Showrooms and reception halls want a small wheeled humanoid robot that greets visitors, talks with them, points, shakes hands and leads them to the right room. It should read as a friendly child from head to feet, in our house colours of glossy warm white and dark red, with eyes that light up. Guests will lean on it, push it and put fingers near its joints, so no joint may trap a finger. A host is always in the room.

It works indoors on hard floors with ramps and some downward steps, which it must notice by itself. An emergency stop must be within the host's reach. It charges overnight from the host's existing 2 A lithium charger, whose plug is 5.5 x 2.5 mm.

We are a small builder of service machines. Any shaping tool we pay for must open in a straight line, without side actions, and we have no painter for gloss work.

| Item | Target or limit |
|---|---|
| Yearly volume | 400 |
| Height | 1,050 to 1,350 mm |
| Width, arms hanging; depth | 600 mm; 450 mm at most |
| Mass, for a two-person lift | 32 kg at most |
| Speed | 0.5 m/s at least |
| Stop from full speed | within 0.25 m |
| Ramps | up to 1:12 |
| Running time | 5 h |
| Load in each hand | 0.2 kg |
| Reach, shoulder to fingertip | 450 mm at least |
| Guest leans on a shoulder | 100 N, no damage, stays upright |
| Guest pushes the chest | 100 N, no damage, stays upright |
| Handshake | 30 N, no damage |
| Works cost | 6,000 euros at most |

**Design reasoning**

**A tall figure on two small shoes**

The hardest demand is hidden in the loads. A figure about 1,200 mm tall takes a 100 N push at the chest, but depth and width limit its footprint. I budget 25 kg. Before anything else, I want the weight low and the supports far out.

Walking legs lose at once: they need many strong joints, and they fall when power goes. One round base would be steadier, but it ends the child's figure at the knees. I choose rigid legs with a wheel hidden in each shoe, steered by the difference in speed. The shoes set the depth at about 381 mm. Two 40 mm castors in each shoe, 277 mm apart fore and aft, keep the robot upright without power.

Two driven wheels and four castors on a stiff frame would lose grip wherever the floor dips. At the foot of a 1:12 ramp the drive wheel, 135 and 142 mm from the castors, must drop 135 x 142 / 277 / 12, just under 6 mm. So each 100 mm wheel hangs on a trailing arm that swings 5.5 degrees each way, or 8.2 mm at the tyre. A spring of 2 mm wire gives 108 N, which with the drive's own weight puts about 75 N on the tyre. At a friction of 0.4, two tyres pull 60 N; a 25 kg robot on the ramp needs 20 N. For climbing, 55 N on the tyre would do, but at 27 kg and a friction of 0.3 a stop down the ramp would then take about 0.5 m.

The gear motor gives 1.5 N m at 120 rpm, which is 30 N at each tyre and 0.63 m/s. The drivers cap that at 0.55 m/s, because from 0.63 a stop down the ramp would take 0.30 m at a friction of 0.3. Its gears also run backward, so a pushed robot rolls away.

Each foot plate is 10 mm steel, more for weight than for strength. A steel rail under its outer edge carries two rollers, 1.5 mm off the floor, and a small roller stands 1 mm clear at each heel. On a flat floor they land only when the robot is shoved, and they widen the base nearly to the edge of the shoes.

**Legs, spine and shoulders**

A 30 x 30 x 2 steel tube rises from each foot to a bent steel bridge at the pelvis. If the push is shared by two tubes, the cable hole 581 mm below it sees 50 N x 581 mm = 29 N m. That is nominally under 30 MPa, even with the 16 mm hole cut from one wall. An aluminium spine and a bent aluminium beam carry the shoulders and neck.

**Arms that move, but give way**

The reach is 198 + 212 + 116 = 526 mm. With estimated masses, a level arm needs 9.81 x (0.55 x 0.10 + 0.40 x 0.30 + 0.10 x 0.46 + 0.20 x 0.48) = 3.1 N m at the shoulder. A large bus servo, at 3 N m rated, has nothing left there. So a 3 N m planetary gear motor drives the pitch axis through a 30 to 60 tooth pair, for 5.8 N m rated.

The other joints can use servos. Shoulder roll needs 3.1 x sin 47.5° = 2.3 N m against 3 rated, and the elbow 1.2 against 2. One size of large servo does roll, elbow and head tilt; a standard size does the wrists and turns the head. Dedicated robot actuators would be stiffer and quieter, but ten of them would eat the cost aim.

Each pitch axis runs on a hollow shaft in two 6804 bearings, 19 mm between centres. A guest leaning 80.5 mm outboard of the nearer one loads it with 100 x (80.5 + 19) / 19 = 524 N, well within its static rating of over 2 kN. The shaft, 20 mm with a 14.2 mm bore, sees 8 N m of bending there, or 14 MPa. The arm's one bus lead passes through the bore, and a pin in the gear stops the axis before the lead winds up.

I don't make the arm resist a handshake. The bridge limits pitch torque to 8 N m, so at 0.48 m the shoulder follows from about 17 N. The elbow is held to 3 N m and the head's tilt to 1. Where the forearm closes on the upper arm, a foam pad forms the edge. The neck ends in a cup about the tilt axis, which fills the head's opening at every angle.

**Gloss without paint**

The skin needs white gloss on big double-curved covers, 400 sets a year. Silicone moulds last a few dozen casts, so every cover would need a new mould every few weeks. Formed sheet leaves no bosses. Injection moulding in coloured ABS, from polished tools, gives the gloss directly. The red caps are tinted polycarbonate.

Straight-opening tools decide how the body is cut: trunk, head, legs and arms split into two shells, with 0.7 degrees of draft. Most walls are 2.5 mm, with 3 in the chest and 2 in the hands. Trunk, head and leg screws go in from behind, down wells, into brass inserts in the front shells or nuts in the frame.

Sheet and plate are laser-cut, and bent where needed. Both feet use the same plates, turned over. Shafts and housings are turned, the gears hobbed and hardened, and the swing arms milled. Only small odd shapes, such as the drop sensors' holders, are sintered in nylon, which needs no tool.

**Seeing the floor end**

With 30 ms of delay and 1.4 m/s² of braking, a stop from 0.55 m/s takes 0.017 + 0.108 = 0.125 m on the level. A sensor under the toe can't see that far. I put a floor sensor in each shin, looking out through the knee cap at 50 degrees, so that its spot leads the toe castor by 270 mm. Drop sensors under toe and heel serve for creeping, turning and reversing. A range sensor and a bumper in each toe watch for obstacles.

The stop button sits on the upper back. It cuts the drive supply in two ways, while the computer and the trunk's motion controller stay on.

**Power, leads and building order**

Two 25.2 V, 5 Ah packs stand in the flared trouser hems, low down. They hold 252 Wh, or 50 W over five hours. Their leads climb inside the leg tubes, through grommets and bushes.

Each foot is built first, with its column. The drive enters from below, and two screws free it again. Then come the packs, the shoes, lowered over the columns, the pelvis bridge, spine, shoulders and boards. Shells, arms and head follow. The chest front goes on last; its leads have a loop that lets it stand aside while plugged in.

**Check against the brief**

- Height: met, 1,200 mm. Width: met, about 495 mm. Depth: met, about 381 mm. The cure for the chest push below changes all three.
- Mass: 25 kg is the budget, and the steel in the feet may take it to about 27, and the ballast below to 30; to be weighed.
- Speed: met, 0.55 m/s as capped.
- Stop: met by calculation on the level, 0.125 m at a friction of 0.3. Down a 1:12 ramp it isn't shown: 0.23 m rests on that guessed friction and on 27 kg, and 28 kg would already take about 0.25 m. On the ramp, braking lifts the tyres a little, the slope takes 22 N of the 41 N of grip that is left at 27 kg, and the stop takes 0.02 + 0.55² / (2 x 19 / 27) = 0.23 m. With better grip a hard stop can lift the heels, by about 17 mm before the swing arms meet their stops; that and the grip on ramps are to be tested. With the 30 kg below, these springs would need nearly 0.3 m, so before release stronger ones must put 90 N on each tyre. The slope then leaves 25 of 50 N of grip at that friction, and the stop takes 0.02 + 0.55² / (2 x 25 / 30) = 0.20 m.
- Downward steps: the floor sensors' 270 mm covers a stop on the level and the 0.23 m down a ramp; the sensing is to be tested. In reverse, the heel's drop sensor may lead its castor by only 33 mm. From 0.25 m/s a stop takes 30 mm on the level but about 38 down a ramp, and no tilt sensor tells the drivers of a ramp, so they must be set to reverse at 0.2 m/s at most, which takes about 26 mm there.
- Ramp: the foot is within the wheel's travel. At the crest the side rollers touch and the robot rocks over them; to be tested.
- Running time: to be tested against the 50 W, or rather less, as the charging diodes leave each cell about 0.1 V short of full. The loads must be added up first.
- Hand load and reach: met, with 5.8 N m for 3.1, and 526 mm.
- Shoulder lean: upright, met for a load straight down; the load falls within a few millimetres of the side rollers' edge. Slanting outward by more than about 25 degrees, it tips the robot, which needs the broader base below. Shell strength is to be tested.
- Chest push: missed. With free wheels it rolls away, and stays up to about 90 N. Against a kerb it tips backward at 25 x 9.81 x 0.153 / 0.756 = 50 N. A sideways push at the shoulder also tips it at about 50 N. The tyre springs make it rock before that: against a kerb the toes lift from (25 x 9.81 x 0.153 - 150 x 0.156) / 0.756 = 19 N, by about 15 mm before the swing arms meet their stops, and leaning back so far it tips at about 43 N. Curing this takes a wider base or twice the mass, so the host's presence matters. Before release, shorter legs, a longer and broader base and ballast up to 30 kg must bring both limits to 100 N. That takes nearly all the depth allowed, so the limits must then be worked out anew, with the floor sensors' aim, the tyre springs and the ramp's foot and crest.
- Handshake: pushed across its length, the arm yields before 30 N. A pull along it, or a push at an end stop, goes into the joints; that and gear life are to be tested.
- Fingers, and damage from pushes: to be tested. The elbow's 3 N m is 60 N at 50 mm from its axis, so every closing gap must first be worked out with a finger in it.
- Stop button: met for a host beside the robot, 862 mm up on its back. Whether one further off needs a remote stop is a question for the buyer.
- Charging: the plug fits, and 10 Ah at 2 A take about 5 h and the tail. The packs need 7 x 4.2 = 29.4 V, though, and the buyer has yet to confirm the charger's voltage.
- Colours and lit eyes: met.
- Cost: not costed; a priced parts list is due before release. Shared servos, one gear for three joints, two-way plates, plain tools and no paint serve it.

Two more trade-offs stay. Neither arms nor wheels have a holding brake, so after a stop the arms sink slowly, and on a ramp the robot may creep. Before release, a spring-applied brake on each wheel motor must hold it there; as it blocks the wheels and makes the motors longer, it needs the longer, broader base. And a shoe comes off only over its column, so replacing a scuffed one means parting that leg from the pelvis bridge. None of the changes due before release is in the model yet: it still has the longer legs, the smaller base and the springs for 27 kg, and lacks the ballast and the wheel brakes.

design.py (build123d, millimetres) builds the pieces and their assembly, and ends with product, the parts list, where each made piece names the folder of its shop programs. Its other words: bodies: what moves as one, the first standing still; joins: how the copies of a body hold; joints: a tree, each at 0 in the pose drawn; flexible: thin and springy; stops: copies that meet at the end of a range; couples: gears, screws, belts and cables; rolls: how it runs on the floor; springs: their two ends; cables: drawn only; order: each copy with the way it comes from, and how far; show: about six seconds of the product at work; along: threaded on before the wire is fixed; yearly: how many are made in a year; spec: the ratings, loads, sizes and flows of such a product; drives: what moves each axis; tools: tool points with their payload. Part 1 of 5:

FILE: design.py
"""Child-sized wheeled reception robot. It faces -y, its left side is +x, the floor is z = 0."""

import math
from bisect import bisect
from collections import defaultdict
from functools import cache
from itertools import accumulate

from build123d import *


# ---------------------------------------------------------------- axes and pose (side 1 is its left, -1 its right)
SHOULDER_X, SHOULDER_Z = 143, 905  # where the pitch axis leaves the chest's flat side
SHOULDER_RISE = 7  # the pitch axis rises outward
HUB_OUT = 4  # a hollow shaft's hub stands this far out of the chest
SHORT_FORK, LONG_FORK = 39, 50  # base to axis: shoulder and neck, elbow
ROLL_OUT = HUB_OUT + SHORT_FORK
UPPER_ARM = 198  # roll axis to elbow
FOREARM = 212  # elbow to cuff
NECK_Y, NECK_Z, NECK_POST = 10, 954, 42  # pan axis, end of its hub, height of the post on it
TILT_Z = NECK_Z + NECK_POST + SHORT_FORK
FOOT_X = 107  # middle of each shoe
PAN = 52
PITCH = {1: 1, -1: 4}
ROLL = 2.5
ELBOW = {1: 19, -1: 18}

# ---------------------------------------------------------------- skin
WALL, CHEST_WALL, HAND_WALL = 2.5, 3, 2
DRAFT, SHUT = 0.7, 4  # degrees: on all that lies along a mould's pull, and on the edges of notches, where steel shuts on steel
SEAM = 0.4  # gap between two shells
RECESS = 0.8  # depth of panel lines and of the caps' seats
BOND = 0.1  # glue line
FAR, DEEP = 400, 170  # beyond every shell; beyond its crown
BACK_Y = 8  # seam between the trunk's front and back
# Rows of upright bodies: z, x from, x to, y front, y rear, fullness (rear, front), y of the widest line.
SOLE_Z = 13  # the shoe's body is cut off here, clear of the floor
SHOE_ROWS = [(-19, -82, 82, -229, 152, (3.4, 2.7), -67), (SOLE_Z, -81, 81, -228, 151, (3.4, 2.7), -65), (45, -80, 80, -227, 150, (3.4, 2.7), -63), (64, -78, 78, -222, 149, (3.4, 2.7), -58),
             (75, -77, 77, -213, 148, (3.3, 2.7), -52), (84, -76, 76, -198, 147, (3.2, 2.6), -44), (98, -75, 75, -178, 144, (3.1, 2.5), -32), (114, -73, 73, -163, 138, (3, 2.4), -20), (133, -71, 71, -151, 126, (2.7, 2.3), -10)]
HEM_Z = 134
LEG_ROWS = [(HEM_Z - 1, 25, 189, -162, 133, (2.5, 2.3), 6), (155, 29, 187, -133, 122, (2.3, 2.2), 6), (177, 34, 183, -110, 109, (2.2, 2.1), 6), (215, 44, 174, -88, 90, (2.1, 2), 5), (251, 50, 163, -81, 73, 2.1, -2),
            (289, 53, 154, -79, 57, 2.2, -14), (336, 50, 151, -79, 45, 2.2, -23), (383, 43, 150, -79, 40, 2.2, -22), (429, 34, 151, -76, 40, 2.2, -18), (476, 24, 151, -69, 42, 2.2, -12),
            (526, 14, 149, -62, 48, 2.2, -4), (570, 9, 145, -60, 56, 2.2, 2), (612, 8, 139, -58, 62, 2.2, 6), (644, 10, 133, -54, 62, 2.2, 8)]
PELVIS_ROWS = [(520, -120, 120, -20, 32, 2, BACK_Y), (545, -132, 132, -44, 54, 2.1, BACK_Y), (575, -138, 138, -63, 70, 2.3, BACK_Y), (605, -139, 139, -72, 77, 2.4, BACK_Y), (632, -136, 136, -75, 77, (2.4, 2.3), BACK_Y),
               (666, -123, 123, -73, 72, (2.4, 2.1), BACK_Y), (698, -107, 107, -67, 65, (2.3, 2), BACK_Y), (729, -89, 89, -58, 58, (2.2, 2), BACK_Y), (748, -78, 78, -52, 54, (2.2, 2), BACK_Y)]
CHEST_ROWS = [(620, -66, 66, -76, 78, (2.3, 2), BACK_Y), (650, -73, 73, -77, 76, (2.3, 2), BACK_Y), (690, -83, 83, -79, 70, (2.2, 1.9), BACK_Y), (729, -90, 90, -80, 65, (2.1, 1.8), BACK_Y),
              (756, -97, 97, -85, 65, (2.1, 1.8), BACK_Y), (786, -107, 107, -94, 68, (2.2, 1.8), BACK_Y), (806, -118, 118, -99, 71, (2.3, 1.8), BACK_Y), (830, -136, 136, -103, 75, (2.4, 1.9), BACK_Y),
              (852, -153, 153, -105, 77, (2.4, 1.9), BACK_Y), (875, -161, 161, -104, 78, (2.4, 2), BACK_Y), (958, -163, 163, -99, 78, (2.4, 2), BACK_Y)]
CHEST_END, CHEST_TOP = dict(end=(56, "y")), 956.6
KNEE_CAP_ROWS = [(268, 56, 150, -80, 20, 2, -22), (290, 54, 150, -85, 20, 2, -22), (330, 51, 149, -89, 20, 2, -23), (370, 49, 148, -86, 20, 2, -23), (394, 48, 147, -80, 20, 2, -22)]
UPPER_ROWS = [(-UPPER_ARM - 35, -35, 35, -35, 35, 2, 0), (-150, -36, 36, -36, 36, 2.1, 0), (-110, -36, 36, -37, 37, 2.2, 0), (-55, -33, 33, -36, 36, 2.2, 0), (31, -31, 31, -35, 35, 2.2, 0)]
UPPER_ENDS = dict(start=(35, "dome"), end=(31, "dome"))
FOREARM_ROWS = [(-FOREARM - 1, -33, 33, -38, 39, 2.3, 0), (-185, -42, 42, -46, 48, 2.3, 0), (-145, -47, 47, -51, 52, 2.2, 0), (-100, -47, 47, -52, 51, (2.2, 2), 0), (-60, -43, 43, -52, 47, (2.3, 1.9), 0),
                (-30, -40, 40, -50, 44, (2.3, 2), 0), (0, -38, 38, -46, 43, 2.3, 0), (28, -37, 37, -42, 42, 2.4, 0)]
# Rows of hand and thumb, from the cuff: z, y front, y rear, back, palm, fullness, the seam between their halves.
HAND_ROWS = [(-116, -37, 29, 12, 21, 4, 16.5), (-100, -41, 31, 3, 18, 3.4, 10), (-76, -43, 32, -11, 14, 3, 2), (-50, -43, 33, -21, 16, 2.6, -2), (-26, -37, 32, -24, 21, 2.3, -1), (-6, -28, 28, -24, 24, 2.1, 0), (11, -26, 26, -24, 24, 2, 0)]
THUMB_ROWS = [(-68, -51, -31, -7, 15, 2, 0), (-48, -51, -22, -12, 17, 2, -2), (-28, -45, -10, -14, 18, 2, -1), (-4, -23, -2, -9, 11, 2, 0)]
HAND_ENDS, THUMB_ENDS, HAND_TOP = dict(start=(4, "y")), dict(start=(10, "dome")), 10
# Rows along the pitch axis and along the ears' axis: place, z from, z to, y front, y rear, fullness, y of the widest line.
POD_GAP, POD_BACK = 1.2, 2.2  # to the chest's flat side; the pod's wall there
POD_ROWS = [(0, -78, 53, -59, 56, 2.1, 0), (20, -82, 60, -65, 60, 2.1, 0), (42, -84, 62, -68, 60, 2.1, 0), (66, -84, 58, -65, 56, 2.1, 0), (90, -80, 45, -57, 49, 2.1, 0), (112, -72, 23, -45, 40, 2.1, 0)]
POD_CAP_PROUD = 3
HEAD_HALF = 116
HEAD_ROWS = [(-HEAD_HALF - 1, -1, 81, -41, 41, 2, 0), (-110, -15, 95, -58, 58, 2.1, 0), (-96, -31, 114, -74, 73, 2.2, 0), (-72, -47, 136, -89, 87, 2.3, 0), (-40, -55, 150, -99, 96, 2.4, 0), (0, -57, 154, -103, 99, 2.4, 0)]
CROWN_ROWS = [(-70, -49, 141, -93, 91, 2.3, 0), (-46, -56, 153, -102, 99, 2.4, 0), (-20, -60, 159, -105, 101, 2.4, 0), (0, -62, 165, -107, 103, 2.4, 0)]
HEAD_ROWS += [(-r[0], *r[1:]) for r in HEAD_ROWS[-2::-1]]
CROWN_ROWS += [(-r[0], *r[1:]) for r in CROWN_ROWS[-2::-1]]

# Lines on the skin, as seen from the front (x, z) or from the side (y, z).
WAIST_LINE = [(0, 636), (20, 651), (39, 678), (63, 707), (89, 729), (150, 760)]
BRIEFS_LINE = [(11, 536), (19, 552), (39, 578), (66, 602), (103, 622), (155, 638)]
THIGH_LINE = [(2, 518), (45, 547), (80, 567), (111, 589), (137, 612), (156, 632)]
BREAST_LINE = [(0, 850), (33, 833), (56, 816), (85, 798), (130, 794)]
YOKE_LINES = [[(50, 952), (60, 943), (76, 922), (91, 891)], [(142, 932), (130, 920), (113, 903), (91, 890), (57, 878)]]
LINE_W = 1.4
COLLAR_D, COLLAR_TOP, COLLAR_FOOT, COLLAR_SLOPE, COLLAR_V = 98, 974, 936, 8, [(-37, 977), (-14, 958), (14, 958), (37, 977)]
NECK_D, NECK_CUP, NECK_MOUTH = 56, (64, 2.5, 28), (40, 47)  # the cup's radius about the tilt axis, its wall, and its rim under that axis; half axes of the head's opening
KNEE_LINE = [(-200, 286), (-23, 345), (200, 329)]  # seam between thigh and shin: it drops toward the cap
KNEE_CAP = [(98, 386), (119, 377), (130, 345), (127, 305), (116, 283), (102, 276), (86, 283), (72, 305), (68, 340), (76, 374)]
KNEE_SURROUND, KNEE_RIM, KNEE_DOT, KNEE_EYE = 3.5, 5, (102, 288), 7  # the sunken band round the cap; its own rim; the window at its foot
CAP_WALL = 2  # red caps
HEEL_LINE = [(-128, 46), (-54, 54), (8, 67), (67, 82), (160, 92)]
HEEL_PROUD, HEEL_STITCH = (1.2, 0.5), [(-20, 70), (30, 82), (90, 97), (160, 106)]  # the wedge, and the step above it
TOE_CREASE, TOE_STEP = [(-235, 65), (-190, 70), (-150, 81), (-110, 101), (-72, 136)], 0.6  # the instep lies a step under the toe's wall
BUMPER_Y, BUMPER_Z, BUMPER_GAP, BUMPER_PROUD, BUMPER_WALL = -132, (14, 40), 0.6, 1, 2.2  # it fills a notch in the toe
BUMPER_SCREWS, BUMPER_RIBS = [(-68, -141), (68, -141)], (-48, -30, 30, 48)
RIBBON_Y, RIBBON_Z, RIBBON_T, RIBBON_GAP, LEAD_Z = -156, (22, 37), 0.4, 0.6, 33  # the ribbon switch inside the bumper, its way to the shoe's ribs, and where its lead leaves
TOE_WINDOW, TOE_EYE, TOE_FLOOR, TOE_WALL = (13, -201, -178), 15, (81, 83), 1.8  # width, from, to, and the round swell in its middle; the open channel that the range sensor looks along
ANKLE = (189, 6, 183)  # middle of the ankle ring's seat
ANKLE_FLARE = [(14, 1, 8, 54, 57), (34, -9, 22, 56, 76), (60, -15, 36, 50, 92)]  # the seat runs out into the shin: depth, y, rise, half width, half height
ANKLE_D, ANKLE_H, EAR_D, EAR_H, EAR_Z, TRIM_W = 86, 4, 80, 8, 40, 10  # bright rings
EAR_LUG = [(HEAD_HALF - 1.5, 6, 39, 46), (HEAD_HALF - 22, 8, 48, 54)]  # the pad that runs down from each ear: x, drop, half width, half height
TRIM_HOLE = 48  # takes the spigot of their discs
GRILLE = (0, -101, 861)
GRILLE_D, GRILLE_OPEN, GRILLE_RIM_H, GRILLE_T = 62, 48, 6, 1
GRILLE_STEP, GRILLE_BREAK = (51, 0.8), 0.3  # round the rim's opening: diameter, depth; the chamfer on its edges
SPEAKER_X, SPEAKER_Z, SPEAKER_DUCT = 42, 790, 36
SPEAKERS = [(0, GRILLE[1] + 10, GRILLE[2]), (SPEAKER_X, -58, SPEAKER_Z), (-SPEAKER_X, -58, SPEAKER_Z)]  # the voice comes from the first, close behind the grille; their seats
DOT_CENTRE_Z, DOT_RADII, DOT_PITCH, DOT_SPAN = 842, (50, 59, 68, 77, 86), 8.5, 56  # the band of dots under the grille
PRESENCE_Z, PRESENCE_BEZEL, BUTTON_Z = 785, 14, 690
PRESENCE_Y, BUTTON_Y = -84, -68  # their seats
STOP_AT, SWITCH_AT, SOCKET_AT = (0, 80, 862), (-52, 68, 780), (50, 68, 780)  # the last two stand beside the spine, with the open chest behind their terminals
BACK_SEATS = [(STOP_AT, 22.3, 38, None), (SWITCH_AT, 20.2, 36, 18.8), (SOCKET_AT, 12.2, 24, 11.2)]  # hole, the well that a socket spanner enters, and the hole across its flat
PANEL, STOP_NUT_DRAWN = 3, 2  # thickness of the back under them, and the panel that the stop's nut is drawn for
POD_SIDE, POD_ARCH = [(POD_GAP, -55), (68, -40), (107, 22), (107, 90), (POD_GAP, 90)], (80, 14, 24)  # the arm lifts through the arch: width, top, corner
POD_CAP_EDGE = [(8, -4), (25, 0), (48, 1), (74, -6)]
POD_CAP_SIDES, POD_LIP, POD_TIE = [(153, 88), (153, 110), (-2, 110)], 4.5, (22, 42)  # its outer and inner edge spread upward; a line runs so far under the cap; under it a screw joins the halves
JOINT_FLAT, JOINT_REACH, ELBOW_RAMP = 27, 26, 27  # the upper arm's cheeks at its two joints; at the elbow they run out at a slope, which pushes a finger aside
ELBOW_PAD, ELBOW_TONGUE, PAD_DRAFT = (37, 48), (44, 5, 12), 3  # soft lip of the forearm: radii round the bent upper arm; its tongue's width, thickness and end
ELBOW_EAR, ELBOW_RING = 23, 33  # a line runs round the upper arm so far above the elbow
CUFF_HOLE = 58
FINGERS, FINGER_ROOT, FINGER_SOLID = (-22, -4, 13), 70, 108  # the lines between them; their tips are solid
VISOR = [(0, 74), (25, 73.6), (50, 72), (82, 62), (94, 34), (84, 7), (50, -5), (0, -9)]
FACE, FACE_STEP = [(0, 71), (43, 71), (72, 67), (85, 54), (90, 29), (89, 5), (76, -18), (44, -36), (0, -43)], 0.8  # the face lies a step under brow and cheeks
FACE_FROM, FACE_FLARE = 42, 30  # its outline lies so far before the seam, and opens by this angle, so that the step has no feather edge under the chin
VISOR_FACE, EYE_SEAT, VISOR_BACK, VISOR_FLANGE = 1.2, 3, 4.6, 4  # depths under the head's skin; width of the bonding flange
EYE_X, EYE_Z, EYE_D, PUPIL_D, EYE_LEDS = 32, 33, 44, 22, 8
EYE_BOARD_Y, EYE_BOARD, EYE_BOARD_HOLES = -66, (116, 116), [(x, z) for x in (-40, 40) for z in (-52, 52)]
EYE_NOTCH, EYE_PLUG, LIGHT_PIPE = (48, 12), (0, -22), (2.6, 6)  # a light pipe's tip, and its hole in the visor
CAMERA_Z, MIC_X, CAMERA_PAD_Y = 92, 14, -82
MOUTH = [(-23, 58), (-30, 53), (-37, 48), (-43, 43)]  # height, width of each slot
MOUTH_SCREEN = [(-33, -17), (33, -17), (26, -53), (-26, -53)]  # the dark backing of the slots
CROWN_PLAN, CROWN_Z = [(44, -110), (46, -84), (60, -20), (58, 20), (46, 62)], 104
CROWN_GROOVE, CROWN_BROW = (12, 4), (-90, -82)  # it runs along each side of the cap: how far in, width; and across its front, up to this y in the middle and at the ends
CROWN_TAB = (25, 8, 1.4)  # two tabs enter the head's seam

# ---------------------------------------------------------------- running gear
PLATE_Z, PLATE_T, ANKLE_Z, ANKLE_T = 55, 10, 112, 4  # underside and thickness of foot plate and ankle plate; the thick one keeps the weight low
FOOT_OUTLINE = [(14, -211), (14, -195), (44, -195), (55, -182), (60, -160), (60, -130), (72, -122), (72, 46), (67, 84), (61, 110), (47, 128), (17, 128), (17, 145)]
DRIVE_WINDOW = [(44, -76), (84, -76), (84, -90), (116, -90), (116, -76), (152, -76), (152, 36), (88, 36), (88, 82), (85, 97), (51, 97), (48, 82), (48, 20), (44, 10)]  # two screws free the whole drive, which comes out downward
AXLE_Y, WHEEL_D, WHEEL_W = -20, 100, 30
AXLE_D, AXLE_FLAT, AXLE_COLLAR = 10, 9, (14, 6)
SWING_X, SWING_T, SWING_LIP, SWING_HOLE, SWING_THREAD = 86, 28, 3, 22, 11
SWING_OUTLINE = [(23, 23, 6), (-23, 23, 6), (-23, 8, 7), (-56, 8, 3), (-98, -15, 10), (-98, -37, 10), (-76, -37, 10), (-30, -23, 10), (23, -23, 6)]  # y, z from the axle, corner radius
SWING_RANGE = [-5.5, 5.5]  # 8.2 mm down and up at the tyre; the foot of a 1:12 ramp takes 5.6
PIVOT, PIVOT_BUSH, PIVOT_L = (-86, -25), (10, 16, 16), 20  # from the axle; low and ahead of it, so that driving adds 0.29 of its force to the tyre's load, and braking takes as much off
BUSH_TIGHT = 0.03  # r7 in H7
PIVOT_RECESS = (18, SWING_T - PIVOT_L + 0.2)
PIVOT_BLOCK, PIVOT_FRONT, PIVOT_SCREW_Y = (20, 48, 40), 18, (-11.5, 11)  # it hangs under the foot plate; its front end and its screws from the pivot
PIVOT_TOP = PLATE_Z - WHEEL_D / 2 - PIVOT[1]
STOP_PIN, STOP_PIN_AT, STOP_PIN_HOLE = (8, 30), (22, 8), 12.5  # from the pivot; the arm's hole meets the pin at both ends of the swing
STOP_PIN_SEAT = 7.98  # ISO 2338 m6, in P7: the fit alone holds the pin
PIVOT_DOWEL, PIVOT_DOWEL_HOLE, DOWEL_PLAY = (4, 10), (3.9, 6), 0.1  # the pin stands on the point of its drill: size and depth
SPRING_Y, SPRING_D, SPRING_WIRE, SPRING_COILS, SPRING_FREE = -42, 16, 2, 11, 74  # 108 N here and the drive's weight put 75 N on the tyre, 64 N at full droop
SPRING_Z = WHEEL_D / 2 + SWING_OUTLINE[2][1]
SPRING_L, SEAT_THREAD = ANKLE_Z - SPRING_Z, 12  # each end sits round a screw's head
GEARBOX_T, GEARBOX_SCREW, MOTOR_OFFSET = 36, 17, 25
COLLAR_X, PIVOT_X = SWING_X + SWING_T - SWING_LIP, SWING_X + SWING_T + 0.1
AXLE_PLAY, WHEEL_CLAMP = 0.2, 0.5  # the axle is longer than bearings and gearbox, and shorter than the wheel's hub
AXLE_IN, AXLE_OUT = SWING_T - SWING_LIP + GEARBOX_T + AXLE_PLAY, AXLE_COLLAR[1] + WHEEL_W - WHEEL_CLAMP
AXLE_FLAT_L, AXLE_THREAD = 26, 12
CASTORS, CASTOR_D, CASTOR_TRAIL, CASTOR_HOLES = [(140, -167), (131, 110)], 40, 12, [(x, y) for x in (-15, 15) for y in (-11, 11)]  # as far out in toe and heel as they can swivel
# Against a shove, two rollers at each shoe's outer edge and one at the very end of each heel stand just clear of the floor.
RAIL_X, RAIL, RAIL_Y = 160, (15, 40), (-118, 76)  # it carries the rollers, and the outer posts' screws hold it under the foot plate
ROLLER_Y, ROLLER_D, ROLLER_W, ROLLER_CLEAR, ROLLER_STUD = (-78, 8), 50, 12, 1.5, (8, 12)
ROLLER_Z = ROLLER_CLEAR + ROLLER_D / 2
HEEL_AT, HEEL_ROLLER, HEEL_PIN, HEEL_SEAT = (95, 136, 11), (20, 8), (4, 16), 3.95  # the heel roller's middle, 1 mm clear; its pin is pressed into the fork
HEEL_FORK, HEEL_HEAD, HEEL_SCREW_X = (17, 12), (16, 12), (0, 11)  # the leg's section; the head's reach and height, over the castor's wheel
POSTS, POST_D = [(55, -95), (100, 70), (RAIL_X, -95), (RAIL_X, 68)], 14
POST_L, POST_THREAD = ANKLE_Z - PLATE_Z - PLATE_T, 12
SHOE_SCREWS, SHOE_MOUTH = [(-31, -115), (31, -115), (0, 84)], [(20, -138, 8), (20, -104, 3), (55, -104, 3), (64, -50, 30), (64, 40, 30), (56, 73, 6)]  # its deck lies hidden under the hem, and three wells stand on the ankle plate
RANGE_Y, RANGE_SCREWS, RANGE_LENS = -171, (13, 22), 26  # the lens above the foot plate
# A floor sensor in each shin looks ahead through the knee cap's dot, and its spot leads the toe castor by 270 mm. The drivers brake at 1.4 m/s2, which the tyres bear at a friction
# of 0.3 and which leaves the heels down on the level: with 30 ms of delay a stop from 0.55 m/s takes 125 mm there, or 231 down a 1:12 ramp with the tyres sliding at that friction.
FLOOR_EYE, FLOOR_TILT, FLOOR_LENS_Y, FLOOR_SEAT = (6, 2, 8, 12), 50, -83.5, 11  # lens, its length, case, its depth; tilt from the vertical; the middle of the window, and the case's front behind it
# Drop sensors look out under toe and heel: the first for creeping and turning, the second for reversing. That one leads its castor by 33 mm or more, and a stop from 0.25 m/s takes 30.
DROP_AT, DROP_TILT, DROP_PITCH = [(0, -204, 0), (-29, 120, 180)], 53, 18  # each holder's x from the shoe's middle, y and turn; tilt from the vertical
HOLDER, HOLDER_SEAT, HOLDER_PITCH = (28, 14, 34), (-1, -29), 14  # so low that the whole beam passes under the bumper
ANKLE_PLATE, ANKLE_TOE = (48, 166, -104, 92), (40, -123)  # and its tongue, about the shoe's middle
PACK_X, PACK = 137, (38, 130, 68)
PAD, PAD_SQUEEZED = (24, 110, 3), 2  # foam between pack and strap
STRAP_T, STRAP_W, STRAP_FOOT, STRAP_SCREW_Y, STRAP_H, STRAP_PLAY = 1.5, 24, 22, 80, PACK[2] + PAD_SQUEEZED, 1.5
DRIVER_AT, DRIVER_BOARD, DRIVER_HOLES, DRIVER_POST = (88, -64), (54, 76), [(x, y) for x in (-23, 23) for y in (-34, 22)], (10, 6)  # its pillars' height and stud
DRIVER_PLUGS = {"motor": (-11, -23.5), "bump": (-14.5, -33), "range": (-5.5, -33), "toe": (4, -33), "heel": (13, -33), "floor": (19, -24), "supply": (-5, 32), "bus": (8, 33)}

# ---------------------------------------------------------------- frame
COLUMN_X, COLUMN_Y, TUBE, TUBE_WALL = 79, -3, 30, 2
FLANGE, FLANGE_T, FLANGE_PITCH, FLANGE_BORE = 64, 6, 50, 26
TUBE_Z = ANKLE_Z + ANKLE_T + FLANGE_T
PELVIS_Z = 635
TUBE_L = PELVIS_Z - FLANGE_T - TUBE_Z
SHIN_SCREW_Z, THIGH_SCREW_Z, CABLE_HOLE_Z = (235, 322), (395, 545), 175
TUBE_SLEEVE = (4.5, 6, TUBE)  # ISO 13337
GROMMET, SNAP_BUSHES = (16, 12, TUBE_WALL, 21), {"Pelvis": 20, "Elbow": 16}  # hole, bore, panel and flange; holes
SHEET = 3  # pelvis bridge, shoulder beam and forks; every bend's radius is its sheet's thickness
BRIDGE_INSIDE, BRIDGE_H, BRIDGE_LIP, BRIDGE_LEG_X = 82, 52, 14, 76
SPINE, SPINE_WALL, SPINE_Z = (60, 30), 3, (645, 887)
SPINE_STEP, SPINE_NOTCH, SPINE_ROOT = 818, 12, 3  # above the step its front is cut away, and a channel runs on behind the shoulder motors
SPINE_BACK = COLUMN_Y + BRIDGE_INSIDE / 2
SPINE_BOLTS, BOLT_ACCESS = [(x, z) for z in (658, 678, 784, 806, 879) for x in (-18, 18)], 10  # they clamp its rear wall only
TRAY_SCREWS = [(x, z) for z in (700, 765) for x in (-18, 18)]
PELVIS_FIX, PELVIS_SCREWS = [(-62, 662), (62, 662)], [(0, 590), (-100, 668), (100, 668)]
CHEST_FIX, CHEST_SCREWS = [(-72, 880), (72, 880), (-44, 832), (44, 832)], [(x * s, z) for x, z in ((73, 742), (92, 808), (78, 936)) for s in (-1, 1)]
TRUNK_JOINT = -16  # where the bosses of pelvis and chest meet
TRAY_T, TRAY_W, STANDOFF = 2, 124, 10
SPINE_FRONT = SPINE_BACK - SPINE[1]
TRAY_Z = (642, SPINE_STEP)
POWER_BOARD, MOTION_BOARD, BOARD_T = (120, 62), (120, 48), 1.6
POWER_HOLES, MOTION_HOLES = [[(u * (wide / 2 - 5), v * (high / 2 - 5)) for u in (-1, 0, 1) for v in (-1, 1)] for wide, high in (POWER_BOARD, MOTION_BOARD)]
POWER_Z, MOTION_Z, COMPUTER_Z, COMPUTER_X = 679, 735, 788, 10
POWER_PLUGS = {"left pack": (42, -25), "left wheel": (22, -24), "right wheel": (-22, -24), "right pack": (-42, -25),
               "main switch": (-44, 25), "stop button": (-29, 25), "computer": (-13, 26), "motion board": (15, 25), "converter": (32, 24), "charge socket": (44, 24), "braking resistor": (-53, 11)}
MOTION_PLUGS = {**{f"{side} {name}": (way * x, y) for side, way in (("left", 1), ("right", -1)) for name, x, y in (("arm", 28, 17), ("motor", 54, 7), ("encoder", 53, -7), ("wheel", 45, -19))},
                "head": (-12, 17), "eyes": (12, 19), "converter": (-32, -18), "supply": (-14, -19), "computer": (33, -19)}
COMPUTER_HOLES = [(x, y) for x in (-39, 19) for y in (-24.5, 24.5)]  # Raspberry Pi pattern, 58 x 49
LOOM_X, LOOM_D, LOOM_CORE, LOOM_LUG, LOOM_LOOP, LOOM_PLUG_Z = 19, 2, 1.2, (-72, 758), (-65, -51, 668), 767  # the chest front's five leads: a sensor's lead, a speaker's core, their tie's y and z, the legs and the foot of their loop
CONVERTER_Z, CONVERTER_PITCH = 728, 64
RESISTOR_Z, RESISTOR_PITCH, RESISTOR = 710, 52, (42, 20, 12)  # on the spine's right side, which takes its heat

# ---------------------------------------------------------------- joints
BEARINGS = {"6804": (20, 32, 7), "6000": (10, 26, 8), "625": (5, 16, 5)}  # ISO 15
WRIST_BEARING, WRIST_BEARING_FLANGE = (8, 16, 5), (18, 1.1)  # F688
SEAT_PLAY = 0.03  # hollow shafts and wrist hubs slide into their bearings, and retaining compound holds them
MODULE, GEAR_TEETH, PINION_TEETH, GEAR_W, HORN_PINION_W, BACKLASH = 1, 60, 30, 8, 7, 0.1
CENTRES = MODULE * (GEAR_TEETH + PINION_TEETH) / 2
PAN_CENTRES = CENTRES + 0.2  # the pan servo has only its screws to locate it
# A hollow shaft and what goes with it, measured inward from the end of its hub.
HUB_D, HUB_L, HUB_PCD, GEAR_SEAT, SHAFT_BORE = 40, 15, 32, 23, 14.2
HUB_SPIGOT = (18, 2.5)  # centres the fork or the neck post
WALL_IN = 36  # to the face that the housing is screwed to
HOUSING_D, HOUSING_FLANGE, HOUSING_PCD, HOUSING_L, HOUSING_LIP, HOUSING_HOLE = 38, (53, 6), 45, 29, 3, 28
HOUSING_MOUTH = 29.5  # the lip's bore: the circlip, spread over its journal, needs 28.4, and the bearing a shoulder of 30 at most
HOUSING_DOWEL, HOUSING_DOWEL_SEAT = (4, 16), 3.98  # ISO 8734, in P7; two hold the gears' centres: their holes in the beam are reamed in one jig with the motor's pilot
# End stops: the dowels stand out of the beam, and spring pins in the gear meet them 5 degrees beyond each end of the range, so that no lead is wound up in its shaft.
PITCH_RANGE, PAN_RANGE = (-30, 120), (-60, 60)
GEAR_PIN_D, GEAR_PIN_L, GEAR_PIN_WALL, GEAR_PIN_CHAMFER, GEAR_PIN_SLOT = 4, 16, 0.8, 0.75, 0.48  # ISO 8752, as it sits in its drilled hole
GEAR_PIN_OUT = 7
SHOULDER_PINS, NECK_PINS = [sum(PITCH_RANGE) / 2], [180 + (pitch - sum(PITCH_RANGE) / 2) - pan for pitch, pan in zip(PITCH_RANGE, PAN_RANGE)]  # degrees round the gear, which has the holes of both
SHAFT_SPACER = (HOUSING_HOLE, BEARINGS["6804"][1] - 0.2, HOUSING_L - HOUSING_LIP - 2 * BEARINGS["6804"][2])
AXLE_SPACER = (SWING_HOLE, BEARINGS["6000"][1] - 0.2, SWING_T - SWING_LIP - 2 * BEARINGS["6000"][2])
CLIP_IN, CLIP_GROOVE = WALL_IN + HOUSING_L - HOUSING_LIP, (19, 1.3)  # DIN 471, 20 x 1.2
READER_POST, ENCODER_BORE, ENCODER_L, ENCODER_HUB, ENCODER_D, ENCODER_GAP = 30, 18, 18, 30, 39, 1
READER_HOLES = (37.6, 14)
CABLE_BUSH = (12, 14, WALL_IN + READER_POST + ENCODER_L + SHEET + 1)  # nylon tube that lines the shaft and the fork's hole
MOTOR_PCD, MOTOR_PILOT, MOTOR_SHAFT = 28, 22, 8
PINION_HUB, PINION_ROOT, PINION_BORE, GEAR_BORE = (18, 8.5), 1, MOTOR_SHAFT, GEAR_SEAT + 0.05
CHEEK_OUTLINE = [(28, 35), (28, -25), (19, -45), (-19, -45), (-58, -22), (-66, -12), (-66, 12), (-56, 35)]  # up from the pitch axis, y
DECK_X, DECK_Y = 45, -53
SERVO_T, SERVO_HORN, SERVO_BOSS, SERVO_SCREWS, HORN_PCD, SERVO_PLUG = 46, 28, 27, (37, 9), 16, 6  # large servo
ROLL_TORQUE, ELBOW_TORQUE, TILT_TORQUE = (3, 5.8), (2, 3), (0.6, 1)  # N m, rated and peak: where a finger can reach, the large servo is set to give no more than its joint needs
SMALL_HORN, SMALL_EAR, SMALL_HOLES = 15.5, 2.5, [(x, y) for x in (-35.8, 14.8) for y in (-5, 5)]  # standard servo
IDLER_SEAT = BEARINGS["625"][1] - 0.01  # N7
FORK_W, FORK_TIP, FORK_HOLE, POD_SCREWS = 40, 14, HUB_SPIGOT[0] + 0.2, [(13, 15), (11, 25)]
LINK_T, LINK_W, LINK_LEG, LINK_HOLE, LINK_PEG, LINK_PEG_D = 2, 32, 70, 18, 27, 9
LINK = UPPER_ARM / 2  # a link's base to its servo's axis
CLOCK_RIB_Z, CLOCK_RIB_PLAY = -150, 0.05  # ribs in the upper arm's covers bear on both legs of the lower link
WRIST_HORN, WRIST_FLOOR, WRIST_SCREW_Z, WRIST_SHAFT = -172, (-200, -179), -211, 60  # one bore through the floor, and a flanged bearing at each face: the servo takes only the twist
WRIST_FLANGE, WRIST_SEAT = (22, 3), WRIST_BEARING[1] - 0.05
WRIST_STEP = (10, WRIST_HORN - WRIST_FLANGE[1] - WRIST_FLOOR[1] - WRIST_BEARING_FLANGE[1])
CARRIER_SIDE, CARRIER_WALL, CARRIER_INSIDE = [(-15, -104), (15, -104), (31, -150), (32, -181), (-24, -181)], 3, 20.3  # its cheeks' inner faces, under the nuts
CARRIER_FLOOR = [(12, -41, 3), (24.2, -25, 0), (24.2, 33, 0)]
FOREARM_SCREW, HAND_SCREW_X, HAND_RIB_Z = (22, -160), 7, -14
HEAD_BRACKET_Y, HEAD_FIX, HEAD_SCREWS = -24, [(-40, 117), (40, 117)], [(-72, -14), (72, -14)]
HEAD_JOINT, ARM_JOINT = HEAD_BRACKET_Y - LINK_T, -9  # where the bosses of head and upper arm meet
CLEAR = {2.5: 2.9, 2.9: 3.2, 3: 3.4, 3.5: 3.9, 4: 4.5, 5: 5.5, 6: 6.6}  # clearance holes
CORE = {2.5: 2.05, 2.9: 2.3, 3: 2.5, 3.5: 2.8, 4: 3.3, 5: 4.2, 6: 5, 8: 6.8}  # pilot holes and tap drills
CLEAR_WIDE = 5  # for M4 in large mouldings
CLINCH_HOLE = 5.4  # self-clinching nut M4
FLOOR, BOSS_WALL, RIB = 3, 2, 1.2  # plastic under a shell screw's head; wall of bosses and towers; a rib at its tip
INSERT, WELL = (5, 8), 8.6  # brass insert M4; the well that its screw goes down
SOCKET = (1.5, 0.4)  # a front boss enters the rear tower: depth, play all round
CLAMP_GAP = 0.8  # a pillar whose ribs clamp a link stops so far short of its mate

UP = (Align.CENTER, Align.CENTER, Align.MIN)
DOWN = (Align.CENTER, Align.CENTER, Align.MAX)
X, Y, Z = Vector(1, 0, 0), Vector(0, 1, 0), Vector(0, 0, 1)


# ---------------------------------------------------------------- lofted bodies and plain tools
UPRIGHT = Plane((0, 0, 0), x_dir=Z, z_dir=Y)  # rows rise along z
ACROSS = Plane((0, 0, 0), x_dir=-X, z_dir=Y)  # rows run toward -x


def section(x, y0, y1, z0, z1, n, mid):
    """The closed outline across X at x: y0 to y1 wide at mid, z0 to z1 high. n (above, below): 2 is an ellipse, 3 is full."""
    y, half, points = (y0 + y1) / 2, (y1 - y0) / 2, []
    for way, high, power in ((1, z1 - mid, n[0]), (-1, z0 - mid, n[1])):
        turns = [k * math.pi / 400 for k in range(401)]
        fine = [Vector(x, y + way * half * math.copysign(abs(math.cos(t)) ** (2 / power), math.cos(t)), mid + high * abs(math.sin(t)) ** (2 / power)) for t in turns]
        run = [0, *accumulate((b - a).length for a, b in zip(fine, fine[1:]))]
        spots = [(bisect(run, s := run[-1] * k / 12) - 1, s) for k in range(12)]
        points += [fine[i] + (fine[i + 1] - fine[i]) * ((s - run[i]) / (run[i + 1] - run[i])) for i, s in spots]
    ends = [(points[k + 1] - points[k - 1]) / 2 for k in (6, 5)]  # it closes square, so that both sides are alike
    return Wire([Edge.make_spline(points[6:] + points[:6], ends, periodic=True, parameters=list(range(25)), scale=False)])


def rounded(s, depth, how):
    """Rows that close the end s over depth, as a "dome" or as a barrel about "y"."""
    x, y0, y1, z0, z1, n, mid = s
    y, out = (y0 + y1) / 2, []
    for f in (0.2, 0.3, 0.4, 0.5, 0.6, 0.7, 0.8, 0.87, 0.93, 0.97, 0.99, 1):
        fy = f if how == "dome" else 1
        out.append((x + depth * (1 - math.sqrt(1 - f * f)), y + (y0 - y) * fy, y + (y1 - y) * fy, mid + (z0 - mid) * f, mid + (z1 - mid) * f, n, mid))
    return out


def even(rows):
    """Rows at even steps, on curves that pass through the given ones and never overshoot them."""
    flat = [(*r[:5], *(r[5] if isinstance(r[5], tuple) else (r[5], r[5])), r[6]) for r in rows]
    steps = [math.hypot(b[0] - a[0], max(abs(v - u) for u, v in zip(a[1:5], b[1:5]))) for a, b in zip(flat, flat[1:])]
    rates = [[(v - u) / h for u, v in zip(a, b)] for a, b, h in zip(flat, flat[1:], steps)]
    slopes = [rates[0], *([2 * p * q / (p + q) if p * q > 0 else 0 for p, q in zip(a, b)] for a, b in zip(rates, rates[1:])), rates[-1]]
    out, count = [], min(2 * len(rows) - 1, 29)
    for i in range(count):
        s, k = i * sum(steps) / (count - 1), 0
        while k < len(steps) - 1 and s > steps[k]:
            s, k = s - steps[k], k + 1
        t, h = s / steps[k], steps[k]
        r = [(1 + 2 * t) * (1 - t) ** 2 * a + t * (1 - t) ** 2 * h * p + t * t * (3 - 2 * t) * b + t * t * (t - 1) * h * q for a, b, p, q in zip(flat[k], flat[k + 1], slopes[k], slopes[k + 1])]
        out.append((*r[:5], (r[5], r[6]), r[7]))
    return out


@cache
def lofted(rows, wall, start, end, past):
    near = [(rows[max(k - 1, 0)], rows[min(k + 1, len(rows) - 1)]) for k in range(len(rows))]
    rows = [(r[0], *(r[i] + wall * math.hypot(1, (b[i] - a[i]) / (b[0] - a[0])) * (1 if i % 2 else -1) for i in range(1, 5)), *r[5:]) for r, (a, b) in zip(rows, near)]
    for way, how, beyond in ((1, start, past[0]), (-1, end, past[1])):
        first, rest = (rows[0], rows[1:]) if way > 0 else (rows[-1], rows[-2::-1])
        first = (first[0] + way * (wall if how else -beyond * bool(wall)), *first[1:])
        rows = ((rounded(first, way * (how[0] - wall), how[1]) if how else [first]) + rest)[::way]
    return Solid.make_loft([section(*r) for r in even(rows)])


def body(rows, wall=0, start=None, end=None, past=(0.3, 0.3), at=UPRIGHT):
    """A smooth solid through rows. With wall, the same so much under its skin: it runs past each open end, or stops short of it if past is negative."""
    return lofted(tuple(rows), wall, start, end, past).moved(at.location)


def lean(depth, draft=DRAFT):
    return abs(depth) * math.tan(math.radians(draft))


def grown(runs, by):
    """The same closed outline, so much larger all round."""
    points = [Vector(p) for run in runs for p in run]
    sides = list(zip(points, points[1:] + points[:1]))
    turn = math.copysign(1, sum(a.cross(b).Z for a, b in sides))
    outs = [(b - a).normalized().cross(Z) * turn for a, b in sides]
    moved = iter(p + (m + n) * (by / (1 + m.dot(n))) for p, m, n in zip(points, outs[-1:] + outs, outs))
    return [[next(moved) for _ in run] for run in runs]


def swept(plane, outline, reach, draft, full):
    """outline(by, height) drawn along the plane's normal. With draft it is true at the height full, and narrows away from there."""
    if not draft:
        return Solid.extrude(Face(outline(0, reach[0])), Z * (reach[1] - reach[0])).moved(plane.location)
    heights = sorted({*reach, min(max(full, min(reach)), max(reach))})
    return Solid.make_loft([outline(-lean(height - full, draft), height) for height in heights], ruled=True).moved(plane.location)


def prism(plane, *runs, reach=(-FAR, FAR), draft=0, full=0, grow=0):
    """A bar through an outline on plane. Each run is a corner, or a list of points on a smooth curve; straight lines join them."""
    def outline(by, height):
        edges, lines = [], [[p + Z * height for p in run] for run in grown([run if isinstance(run, list) else [run] for run in runs], grow + by)]
        for run, following in zip(lines, lines[1:] + lines[:1]):
            edges += [Edge.make_spline(run)] if len(run) > 1 else []
            edges += [Edge.make_line(run[-1], following[0])]
        return Wire(edges)
    return swept(plane, outline, reach, draft, full)


def oval(points, grow=0, reach=(0, FAR), draft=0, full=0):
    """A bar toward the front through a smooth closed outline (x, z), which runs clockwise."""
    outline = lambda by, height: Wire([Edge.make_spline([Vector(*p, height) for p in shifted([points[-1], *points, points[0]], grow + by)[1:-1]], periodic=True)])
    return swept(Plane.XZ, outline, reach, draft, full)


def shifted(points, by):
    """The same curve, so much to its left."""
    ways = [(Vector(points[min(k + 1, len(points) - 1)]) - Vector(points[max(k - 1, 0)])).normalized() for k in range(len(points))]
    return [(x - by * w.Y, z + by * w.X) for (x, z), w in zip(points, ways)]


def stripe(plane, points, wide=LINE_W, reach=(-FAR, FAR)):
    """A bar through a narrow band along a curve on plane."""
    return prism(plane, shifted(points, wide / 2), shifted(points, -wide / 2)[::-1], reach=reach)


def flipped(points):
    """The other side's half of an outline, run the other way."""
    return [(-x, z) for x, z in points[::-1]]


def block(x=(-FAR, FAR), y=(-FAR, FAR), z=(-FAR, 3 * FAR)):
    return Solid.make_box(*(abs(b - a) for a, b in (x, y, z)), Plane((min(x), min(y), min(z))))


def rods(way, d, start, end, spots):
    """Round bars along X, Y or Z from start to end, through spots given by the other two coordinates."""
    k = [X, Y, Z].index(way)
    return [Solid.make_cylinder(d / 2, abs(end - start), Plane((*spot[:k], min(start, end), *spot[k:]), z_dir=way)) for spot in spots]


def pins(way, d, start, end, spots, draft=DRAFT):
    """The same with draft: d across at start, wider toward end."""
    k, length = [X, Y, Z].index(way), end - start
    return [Solid.make_cone(d / 2, d / 2 + lean(length, draft), abs(length), Plane((*spot[:k], start, *spot[k:]), z_dir=way * math.copysign(1, length))) for spot in spots]


def fin(way, start, end, first, second, draft=DRAFT):
    """A rib along X, Y or Z: between these limits of the other two coordinates at start, thicker toward end."""
    plane, sign = ((Plane.YZ, 1), (Plane.XZ, -1), (Plane.XY, 1))[[X, Y, Z].index(way)]
    return prism(plane, *[(first[i], second[j]) for i, j in ((0, 0), (1, 0), (1, 1), (0, 1))], reach=(sign * start, sign * end), draft=-draft, full=sign * start)


def about(middle, wide):
    return middle - wide / 2, middle + wide / 2


def rooted(features, wall):
    """Bosses and ribs, which end inside the shell's wall."""
    with BuildPart(mode=Mode.PRIVATE) as roots:
        add(features)
        add(wall, mode=Mode.INTERSECT)
    return roots.part


def cored(way, d, face, straight, end, spots, room):
    """The holes of bosses: d across as far as a screw or insert grips, then with draft down to the wall."""
    step = face + math.copysign(straight, end - face)
    return [(hole + deep) & room for hole, deep in zip(rods(way, d, face, step, spots), pins(way, d, step, end, spots, -0.5))]


def ring_of(pcd, count=4, start=45, about=(0, 0)):
    return [(about[0] + pcd / 2 * math.cos(a), about[1] + pcd / 2 * math.sin(a)) for a in (math.radians(start + 360 * k / count) for k in range(count))]


def facing(at, way, x=None):
    """A place whose z points along way."""
    return Location(Plane(at, x_dir=x, z_dir=way))


def tap_hole(d, depth, *places):
    """Blind tapped holes down from places: the thread, and three pitches more of its drill."""
    with Locations(*places):
        Cylinder(d / 2, depth, align=DOWN, mode=Mode.SUBTRACT)
        Cylinder(CORE[d] / 2, depth + 3 * (d - CORE[d]), align=DOWN, mode=Mode.SUBTRACT)


def rounded_outline(corners, plane=Plane.XY):
    """A sketch through corners (x, y, radius)."""
    with BuildSketch(plane) as sketch:
        with BuildLine():
            Polyline([c[:2] for c in corners], close=True)
        make_face()
        for x, y, r in corners:
            if r:
                fillet(sketch.vertices().sort_by_distance((x, y, 0))[0], r)
    return sketch.sketch


def turned(*corners):
    """The half section (radius, z) of a turned piece, ready to revolve about z."""
    return rounded_outline([(*c, 0)[:3] for c in corners], Plane.XZ)


def shoulder(side):
    """On the chest's flat side, x along the pitch axis."""
    return Pos(side * SHOULDER_X, 0, SHOULDER_Z) * Rot(0, -side * SHOULDER_RISE, 0)


# ---------------------------------------------------------------- shoes
SHOE_TOP, ANKLE_TOP = SHOE_ROWS[-1][0], ANKLE_Z + ANKLE_T


def heel_step(line, wall):
    line = [(y + max(wall, 0), z - max(wall, 0)) for y, z in line]
    return prism(Plane.YZ, line, (line[-1][0], 0), (line[0][0] - 2, 0))


def shoe_body(wall):
    """The shoe with the raised wedge round its heel, so much under the skin."""
    with BuildPart() as heel:
        add(body(SHOE_ROWS, wall - HEEL_PROUD[0]))
        add(heel_step(HEEL_LINE, wall), mode=Mode.INTERSECT)
    with BuildPart() as whole:
        add([body(SHOE_ROWS, wall, past=(1, -wall)), heel.part])
    return whole.part


def toe_notch(gap):
    """Where the bumper lies."""
    top = BUMPER_Z[1] + gap
    return prism(Plane.YZ, (-FAR, 0), (BUMPER_Y + gap + lean(top, SHUT), 0), (BUMPER_Y + gap, top), (-FAR, top))


def toe_rib(x):
    """A rib square to the toe's wall, which the bumper presses its ribbon on."""
    _, _, half, front, _, (_, power), mid = SHOE_ROWS[2]
    wall = lambda u: Vector(u, mid + (front - mid) * (1 - abs(u / half) ** power) ** (1 / power))
    face = BUMPER_WALL - BUMPER_PROUD + BOND + RIBBON_T + RIBBON_GAP
    return fin(Z, RIBBON_Z[0], TOE_FLOOR[1], about(0, RIB), (face + 0.2, face + 6)).moved(facing(wall(x), Z, wall(x + 1) - wall(x - 1)))


def toe_window(grow):
    wide, front, back = TOE_WINDOW
    with BuildPart() as bar:
        with BuildSketch(Plane.XY.offset(TOE_FLOOR[0] - 4)):
            with Locations((0, (front + back) / 2)):
                RectangleRounded(wide + 2 * grow, back - front + 2 * grow, 1 + grow)
                Circle(TOE_EYE / 2 + grow)
        extrude(amount=30, taper=1)
    return bar.part


def make_shoe():
    lug = BUMPER_Z[1]
    with BuildPart() as shoe:
        add(shoe_body(0))
        add(body(SHOE_ROWS, -HEEL_PROUD[1]) & heel_step(HEEL_STITCH, 0))
        add(block(z=(SOLE_Z, FAR)), mode=Mode.INTERSECT)
        add(prism(Plane.YZ, TOE_CREASE, (TOE_CREASE[0][0], TOE_CREASE[-1][1])).cut(body(SHOE_ROWS, TOE_STEP)), mode=Mode.SUBTRACT)
        add([shoe_body(WALL), toe_window(BOND), toe_notch(BUMPER_GAP)], mode=Mode.SUBTRACT)
        extrude(rounded_outline(SHOE_MOUTH + [(-x, y, r) for x, y, r in SHOE_MOUTH[::-1]], Plane.XY.offset(SHOE_TOP - WALL - 1)), amount=WALL + 2, dir=Z, mode=Mode.SUBTRACT)
        ties = [fin(Z, lug + BUMPER_GAP, SHOE_TOP, sorted((x, 1.2 * x)), about(y, RIB)) for x, y in BUMPER_SCREWS]
        add(rooted([*pins(Z, CORE[3.5] + 3.4, lug, SHOE_TOP, BUMPER_SCREWS), *ties, *map(toe_rib, BUMPER_RIBS)], body(SHOE_ROWS, WALL / 2)))
        add(pins(Z, WELL + 2 * BOSS_WALL, ANKLE_TOP, SHOE_TOP - 1, SHOE_SCREWS))
        add(pins(Z, WELL, ANKLE_TOP + FLOOR, SHOE_TOP + 1, SHOE_SCREWS) + rods(Z, CLEAR_WIDE, ANKLE_TOP, SHOE_TOP, SHOE_SCREWS), mode=Mode.SUBTRACT)
        add(cored(Z, CORE[3.5], lug, 15, lug + 31, BUMPER_SCREWS, body(SHOE_ROWS, WALL)), mode=Mode.SUBTRACT)
    return shoe.part


def make_toe_window():
    """A black liner, open to the front and upward, so that nothing stands before the sensor's own glass."""
    wide, front, back = TOE_WINDOW
    with BuildPart() as window:
        add(toe_window(0))
        add(body(SHOE_ROWS, TOE_STEP), mode=Mode.INTERSECT)
        add([block(z=(0, TOE_FLOOR[0])), fin(Z, TOE_FLOOR[1], SHOE_TOP, about(0, wide - 2 * TOE_WALL), (front - 5, back + 5))], mode=Mode.SUBTRACT)
    return window.part

def make_bumper():
    low, high = BUMPER_Z
    with BuildPart() as room:
        add(body(SHOE_ROWS, BUMPER_WALL - BUMPER_PROUD))
        with BuildSketch(Plane.XY.offset(high - WALL)):  # a lug at each end, so that the band between them can give
            with Locations(*[(u + math.copysign(15, u), v) for u, v in BUMPER_SCREWS]):
                SlotCenterToCenter(30, 10)
        extrude(amount=2 * WALL, mode=Mode.SUBTRACT)
    with BuildPart() as bumper:
        add(body(SHOE_ROWS, -BUMPER_PROUD))
        add(toe_notch(0), mode=Mode.INTERSECT)
        add([block(z=(-1, low)), room.part], mode=Mode.SUBTRACT)
        add(rods(Z, CLEAR[4], 0, high, BUMPER_SCREWS), mode=Mode.SUBTRACT)
    return bumper.part


# ---------------------------------------------------------------- legs
TUBE_FRONT, TUBE_BACK = COLUMN_Y - TUBE / 2, COLUMN_Y + TUBE / 2


def leg_half(way, gap=SEAM / 2):
    """All that lies behind (1) or before (-1) the leg's side seam."""
    line = [(r[6] + way * gap, r[0]) for r in LEG_ROWS]
    line = [(line[0][0], 90), *line, (line[-1][0], 690)]
    return prism(Plane.YZ, line, (way * FAR, line[-1][1]), (way * FAR, line[0][1]))


def leg_fixings(heights, way):
    """A long screw goes down a tower of the rear half and through the tube into a boss of the front one. A saddle on each sets it on the tube."""
    spots, face = [(COLUMN_X, z) for z in heights], COLUMN_Y + way * TUBE / 2
    pillars = pins(Y, (WELL if way > 0 else INSERT[0]) + 2 * BOSS_WALL, face, way * DEEP, spots)
    with BuildPart(mode=Mode.PRIVATE) as saddles:
        add([fin(Y, face - way * 6, way * DEEP, about(COLUMN_X, TUBE + 10), about(z, RIB), 0.55) for z in heights])
        add(fin(Y, face, COLUMN_Y, about(COLUMN_X, TUBE + 0.3), (0, 2 * FAR), SHUT), mode=Mode.SUBTRACT)
    add(rooted([*pillars, saddles.part], body(LEG_ROWS, WALL - 1)))
    if way > 0:
        add(rods(Y, CLEAR_WIDE, face, DEEP, spots) + pins(Y, WELL, face + FLOOR, DEEP, spots), mode=Mode.SUBTRACT)
    else:
        add(cored(Y, INSERT[0], face, 14, -90, spots, body(LEG_ROWS, WALL)), mode=Mode.SUBTRACT)


def shell_fixings(spots, face, way, wall, room):
    """Two shells meet at face: bosses with inserts in front enter the towers of the rear one, down which the screws go."""
    boss, (deep, play) = INSERT[0] + 2 * BOSS_WALL, SOCKET
    if way > 0:
        add(rooted(pins(Y, WELL + 2 * BOSS_WALL, face - deep, DEEP, spots), wall))
        add(pins(Y, boss + 2 * play, face, face - deep, spots, 8) + rods(Y, CLEAR_WIDE, face, DEEP, spots) + pins(Y, WELL, face + FLOOR, DEEP, spots), mode=Mode.SUBTRACT)
    else:
        add(rooted(pins(Y, boss, face, -DEEP, spots), wall))
        add(cored(Y, INSERT[0], face, INSERT[1], face - 75, spots, room), mode=Mode.SUBTRACT)


def knee_side(way, gap=SEAM / 2):
    """All that lies above (1) or below (-1) the knee's seam."""
    (front, _), _, (back, _) = KNEE_LINE
    return prism(Plane.YZ, *[(y, z + way * gap) for y, z in KNEE_LINE], (back, 2 * FAR * (way > 0)), (front, 2 * FAR * (way > 0)))


@cache
def knee_seat():
    return [oval(KNEE_CAP, grow, reach=(40, 120)).cut(body(LEG_ROWS, deep)) for grow, deep in ((KNEE_SURROUND, RECESS / 2), (0.3, RECESS))]


def ankle_flare(wall):
    x, y, z = ANKLE
    rows = [(wall - 1, y, 0, ANKLE_D / 2 + 1 - wall, ANKLE_D / 2 + 1 - wall), *[(*row[:3], row[3] - 1.6 * wall, row[4] - 1.8 * wall) for row in ANKLE_FLARE]]
    flare = Solid.make_loft([Wire([Edge.make_ellipse(high + 0.1, wide, Plane((x - under, mid, z + up), x_dir=Z, z_dir=X))]) for under, mid, up, wide, high in rows])
    return flare & prism(Plane.XZ, (0, 0), (x - wall, 0), (x - wall, FAR), (0, FAR), draft=DRAFT, full=-y)


def ankle_hole():
    x, y, z = ANKLE
    return rods(X, TRIM_HOLE, x - 8, FAR, [(y, z)])[0]


def floor_seat(side=1):
    """Where the front of a floor sensor's case lies, z along its beam."""
    return facing((side * KNEE_DOT[0], FLOOR_LENS_Y, KNEE_DOT[1]), -Z, X) * Rot(-FLOOR_TILT, 0, 0) * Pos(0, 0, -FLOOR_SEAT)


def floor_pocket(wall):
    """A pocket behind the knee cap, on whose sloping floor the sensor lies."""
    _, _, case, deep = FLOOR_EYE
    low, high = [(floor_seat() * Pos(0, -case / 2 - BOND - wall, z)).position for z in (FLOOR_SEAT + 4, -deep - wall)]
    top = KNEE_DOT[1] + 25 + wall
    side = prism(Plane.YZ, (low.Y, low.Z), (high.Y, high.Z), (high.Y, top), (low.Y, top + 1))
    return side & fin(Y, high.Y + 1, -DEEP, about(KNEE_DOT[0], case + 0.4 + 2 * wall), (0, FAR), 1)


@cache
def shin_shell():
    with BuildPart() as room:
        add(body(LEG_ROWS, WALL))
        add(ankle_flare(WALL))
        add(floor_pocket(BOSS_WALL), mode=Mode.SUBTRACT)
    with BuildPart() as shin:
        add(body(LEG_ROWS))
        add(ankle_flare(0))
        add(knee_side(-1), mode=Mode.INTERSECT)
        add(prism(Plane.XZ, (0, HEM_Z), (FAR, HEM_Z), (FAR, FAR), (0, FAR), draft=DRAFT, full=-ANKLE[1]), mode=Mode.INTERSECT)
        add(room.part, mode=Mode.SUBTRACT)
        add(ankle_hole(), mode=Mode.SUBTRACT)
    return shin.part


@cache
def shin_half(way):
    with BuildPart() as half:
        add(shin_shell())
        add(leg_half(way), mode=Mode.INTERSECT)
        leg_fixings(SHIN_SCREW_Z, way)
        if way < 0:
            add([floor_pocket(0), block(about(KNEE_DOT[0], FLOOR_EYE[2]), (-70, -50), (KNEE_DOT[1] + 12.5, KNEE_DOT[1] + 24))], mode=Mode.SUBTRACT)  # and the way for its plug
            for step in knee_seat():
                add(step, mode=Mode.SUBTRACT)
    return half.part


@cache
def thigh_shell():
    top, low = shifted(BRIEFS_LINE, -0.8), KNEE_LINE[0][1]
    with BuildPart() as band:  # the sunken band under the briefs
        add(prism(Plane.XZ, THIGH_LINE, (THIGH_LINE[-1][0], 642), (THIGH_LINE[0][0], 642), reach=(-DEEP, DEEP), draft=-DRAFT))
        add(body(LEG_ROWS, 1), mode=Mode.SUBTRACT)
    with BuildPart() as thigh:
        add(body(LEG_ROWS))
        add(prism(Plane.XZ, top, (top[-1][0], low), (top[0][0], low), reach=(-DEEP, DEEP), draft=DRAFT), mode=Mode.INTERSECT)
        add(knee_side(1), mode=Mode.INTERSECT)
        add(band.part, mode=Mode.SUBTRACT)
        add(body(LEG_ROWS, WALL), mode=Mode.SUBTRACT)
    return thigh.part


@cache
def thigh_half(way):
    with BuildPart() as half:
        add(thigh_shell())
        add(leg_half(way), mode=Mode.INTERSECT)
        leg_fixings(THIGH_SCREW_Z, way)
        if way < 0:
            for step in knee_seat():
                add(step, mode=Mode.SUBTRACT)
    return half.part


def knee_cap_outline(grow, draft=2):
    return oval(KNEE_CAP, grow, reach=(40, 120), draft=draft, full=40)


@cache
def make_left_knee_cap():
    with BuildPart() as lines:
        add(oval(KNEE_CAP, -KNEE_RIM, reach=(40, 120)))
        add(oval(KNEE_CAP, -KNEE_RIM - LINE_W), mode=Mode.SUBTRACT)
        add(body(KNEE_CAP_ROWS, RECESS / 2), mode=Mode.SUBTRACT)
    with BuildPart() as cap:
        add(body(KNEE_CAP_ROWS))
        add(knee_cap_outline(0.6, 1), mode=Mode.INTERSECT)
        add(lines.part, mode=Mode.SUBTRACT)
        add(body(LEG_ROWS, RECESS - BOND), mode=Mode.SUBTRACT)
        add(body(KNEE_CAP_ROWS, CAP_WALL) & knee_cap_outline(-CAP_WALL, 1), mode=Mode.SUBTRACT)
        add(rods(Y, KNEE_EYE, -FAR, 0, [KNEE_DOT]), mode=Mode.SUBTRACT)
    return cap.part


# ---------------------------------------------------------------- trunk
def trunk_half(way, gap=SEAM / 2):
    return block(y=(BACK_Y + way * gap, way * FAR))


def drafted(*runs, draft=DRAFT, grow=0):
    """A bar through an outline (x, z) that narrows from the trunk's seam to front and back."""
    return prism(Plane.XZ, *runs, reach=(-DEEP, DEEP), draft=draft, full=-BACK_Y, grow=grow)


def above_waist(by):
    line = shifted(flipped(WAIST_LINE) + WAIST_LINE[1:], by - lean(60))
    return drafted(line, (FAR, line[-1][1]), (FAR, 3 * FAR), (-FAR, 3 * FAR), (-FAR, line[0][1]))


def above_briefs(by):
    line = [(x, max(z, BRIEFS_LINE[0][1] + by)) for x, z in shifted(BRIEFS_LINE, by)]
    return drafted(flipped(line), line, (line[-1][0], 3 * FAR), (-line[-1][0], 3 * FAR))


def frame_fixings(spots, wall, face=SPINE_BACK + SHEET):
    """Towers of the screws that hold a rear shell to the frame."""
    add(rooted(pins(Y, WELL + 2 * BOSS_WALL, face, DEEP, spots), wall))
    add(rods(Y, CLEAR_WIDE, face, DEEP, spots) + pins(Y, WELL, face + FLOOR, DEEP, spots), mode=Mode.SUBTRACT)


def tube_notches():
    """The leg tubes pass through the pelvis' floor."""
    half, front, back = TUBE / 2 + 2, TUBE_FRONT - 3, TUBE_BACK + 3
    wide = half + lean(BACK_Y - front, SHUT)
    side = [(half, front), (wide, BACK_Y), (wide - lean(back - BACK_Y, SHUT), back)]
    return [prism(Plane.XY, *[(x + u, y) for u, y in side + flipped(side)], reach=(FAR, PELVIS_Z - 6)) for x in (COLUMN_X, -COLUMN_X)]


@cache
def pelvis_room(wall):
    return body(PELVIS_ROWS, wall) & above_briefs(wall)


@cache
def pelvis_shell():
    with BuildPart() as pelvis:
        add(pelvis_room(0))
        add(above_waist(-SEAM), mode=Mode.SUBTRACT)
        add(pelvis_room(WALL), mode=Mode.SUBTRACT)
        add(tube_notches(), mode=Mode.SUBTRACT)
    return pelvis.part


def pelvis_half(way):
    with BuildPart() as half:
        add(pelvis_shell())
        add(trunk_half(way), mode=Mode.INTERSECT)
        shell_fixings(PELVIS_SCREWS, TRUNK_JOINT, way, body(PELVIS_ROWS, WALL / 2), body(PELVIS_ROWS, WALL))
        if way > 0:
            frame_fixings(PELVIS_FIX, body(PELVIS_ROWS, WALL / 2))
    return half.part


def make_pelvis_front():
    return pelvis_half(-1)


def make_pelvis_back():
    return pelvis_half(1)
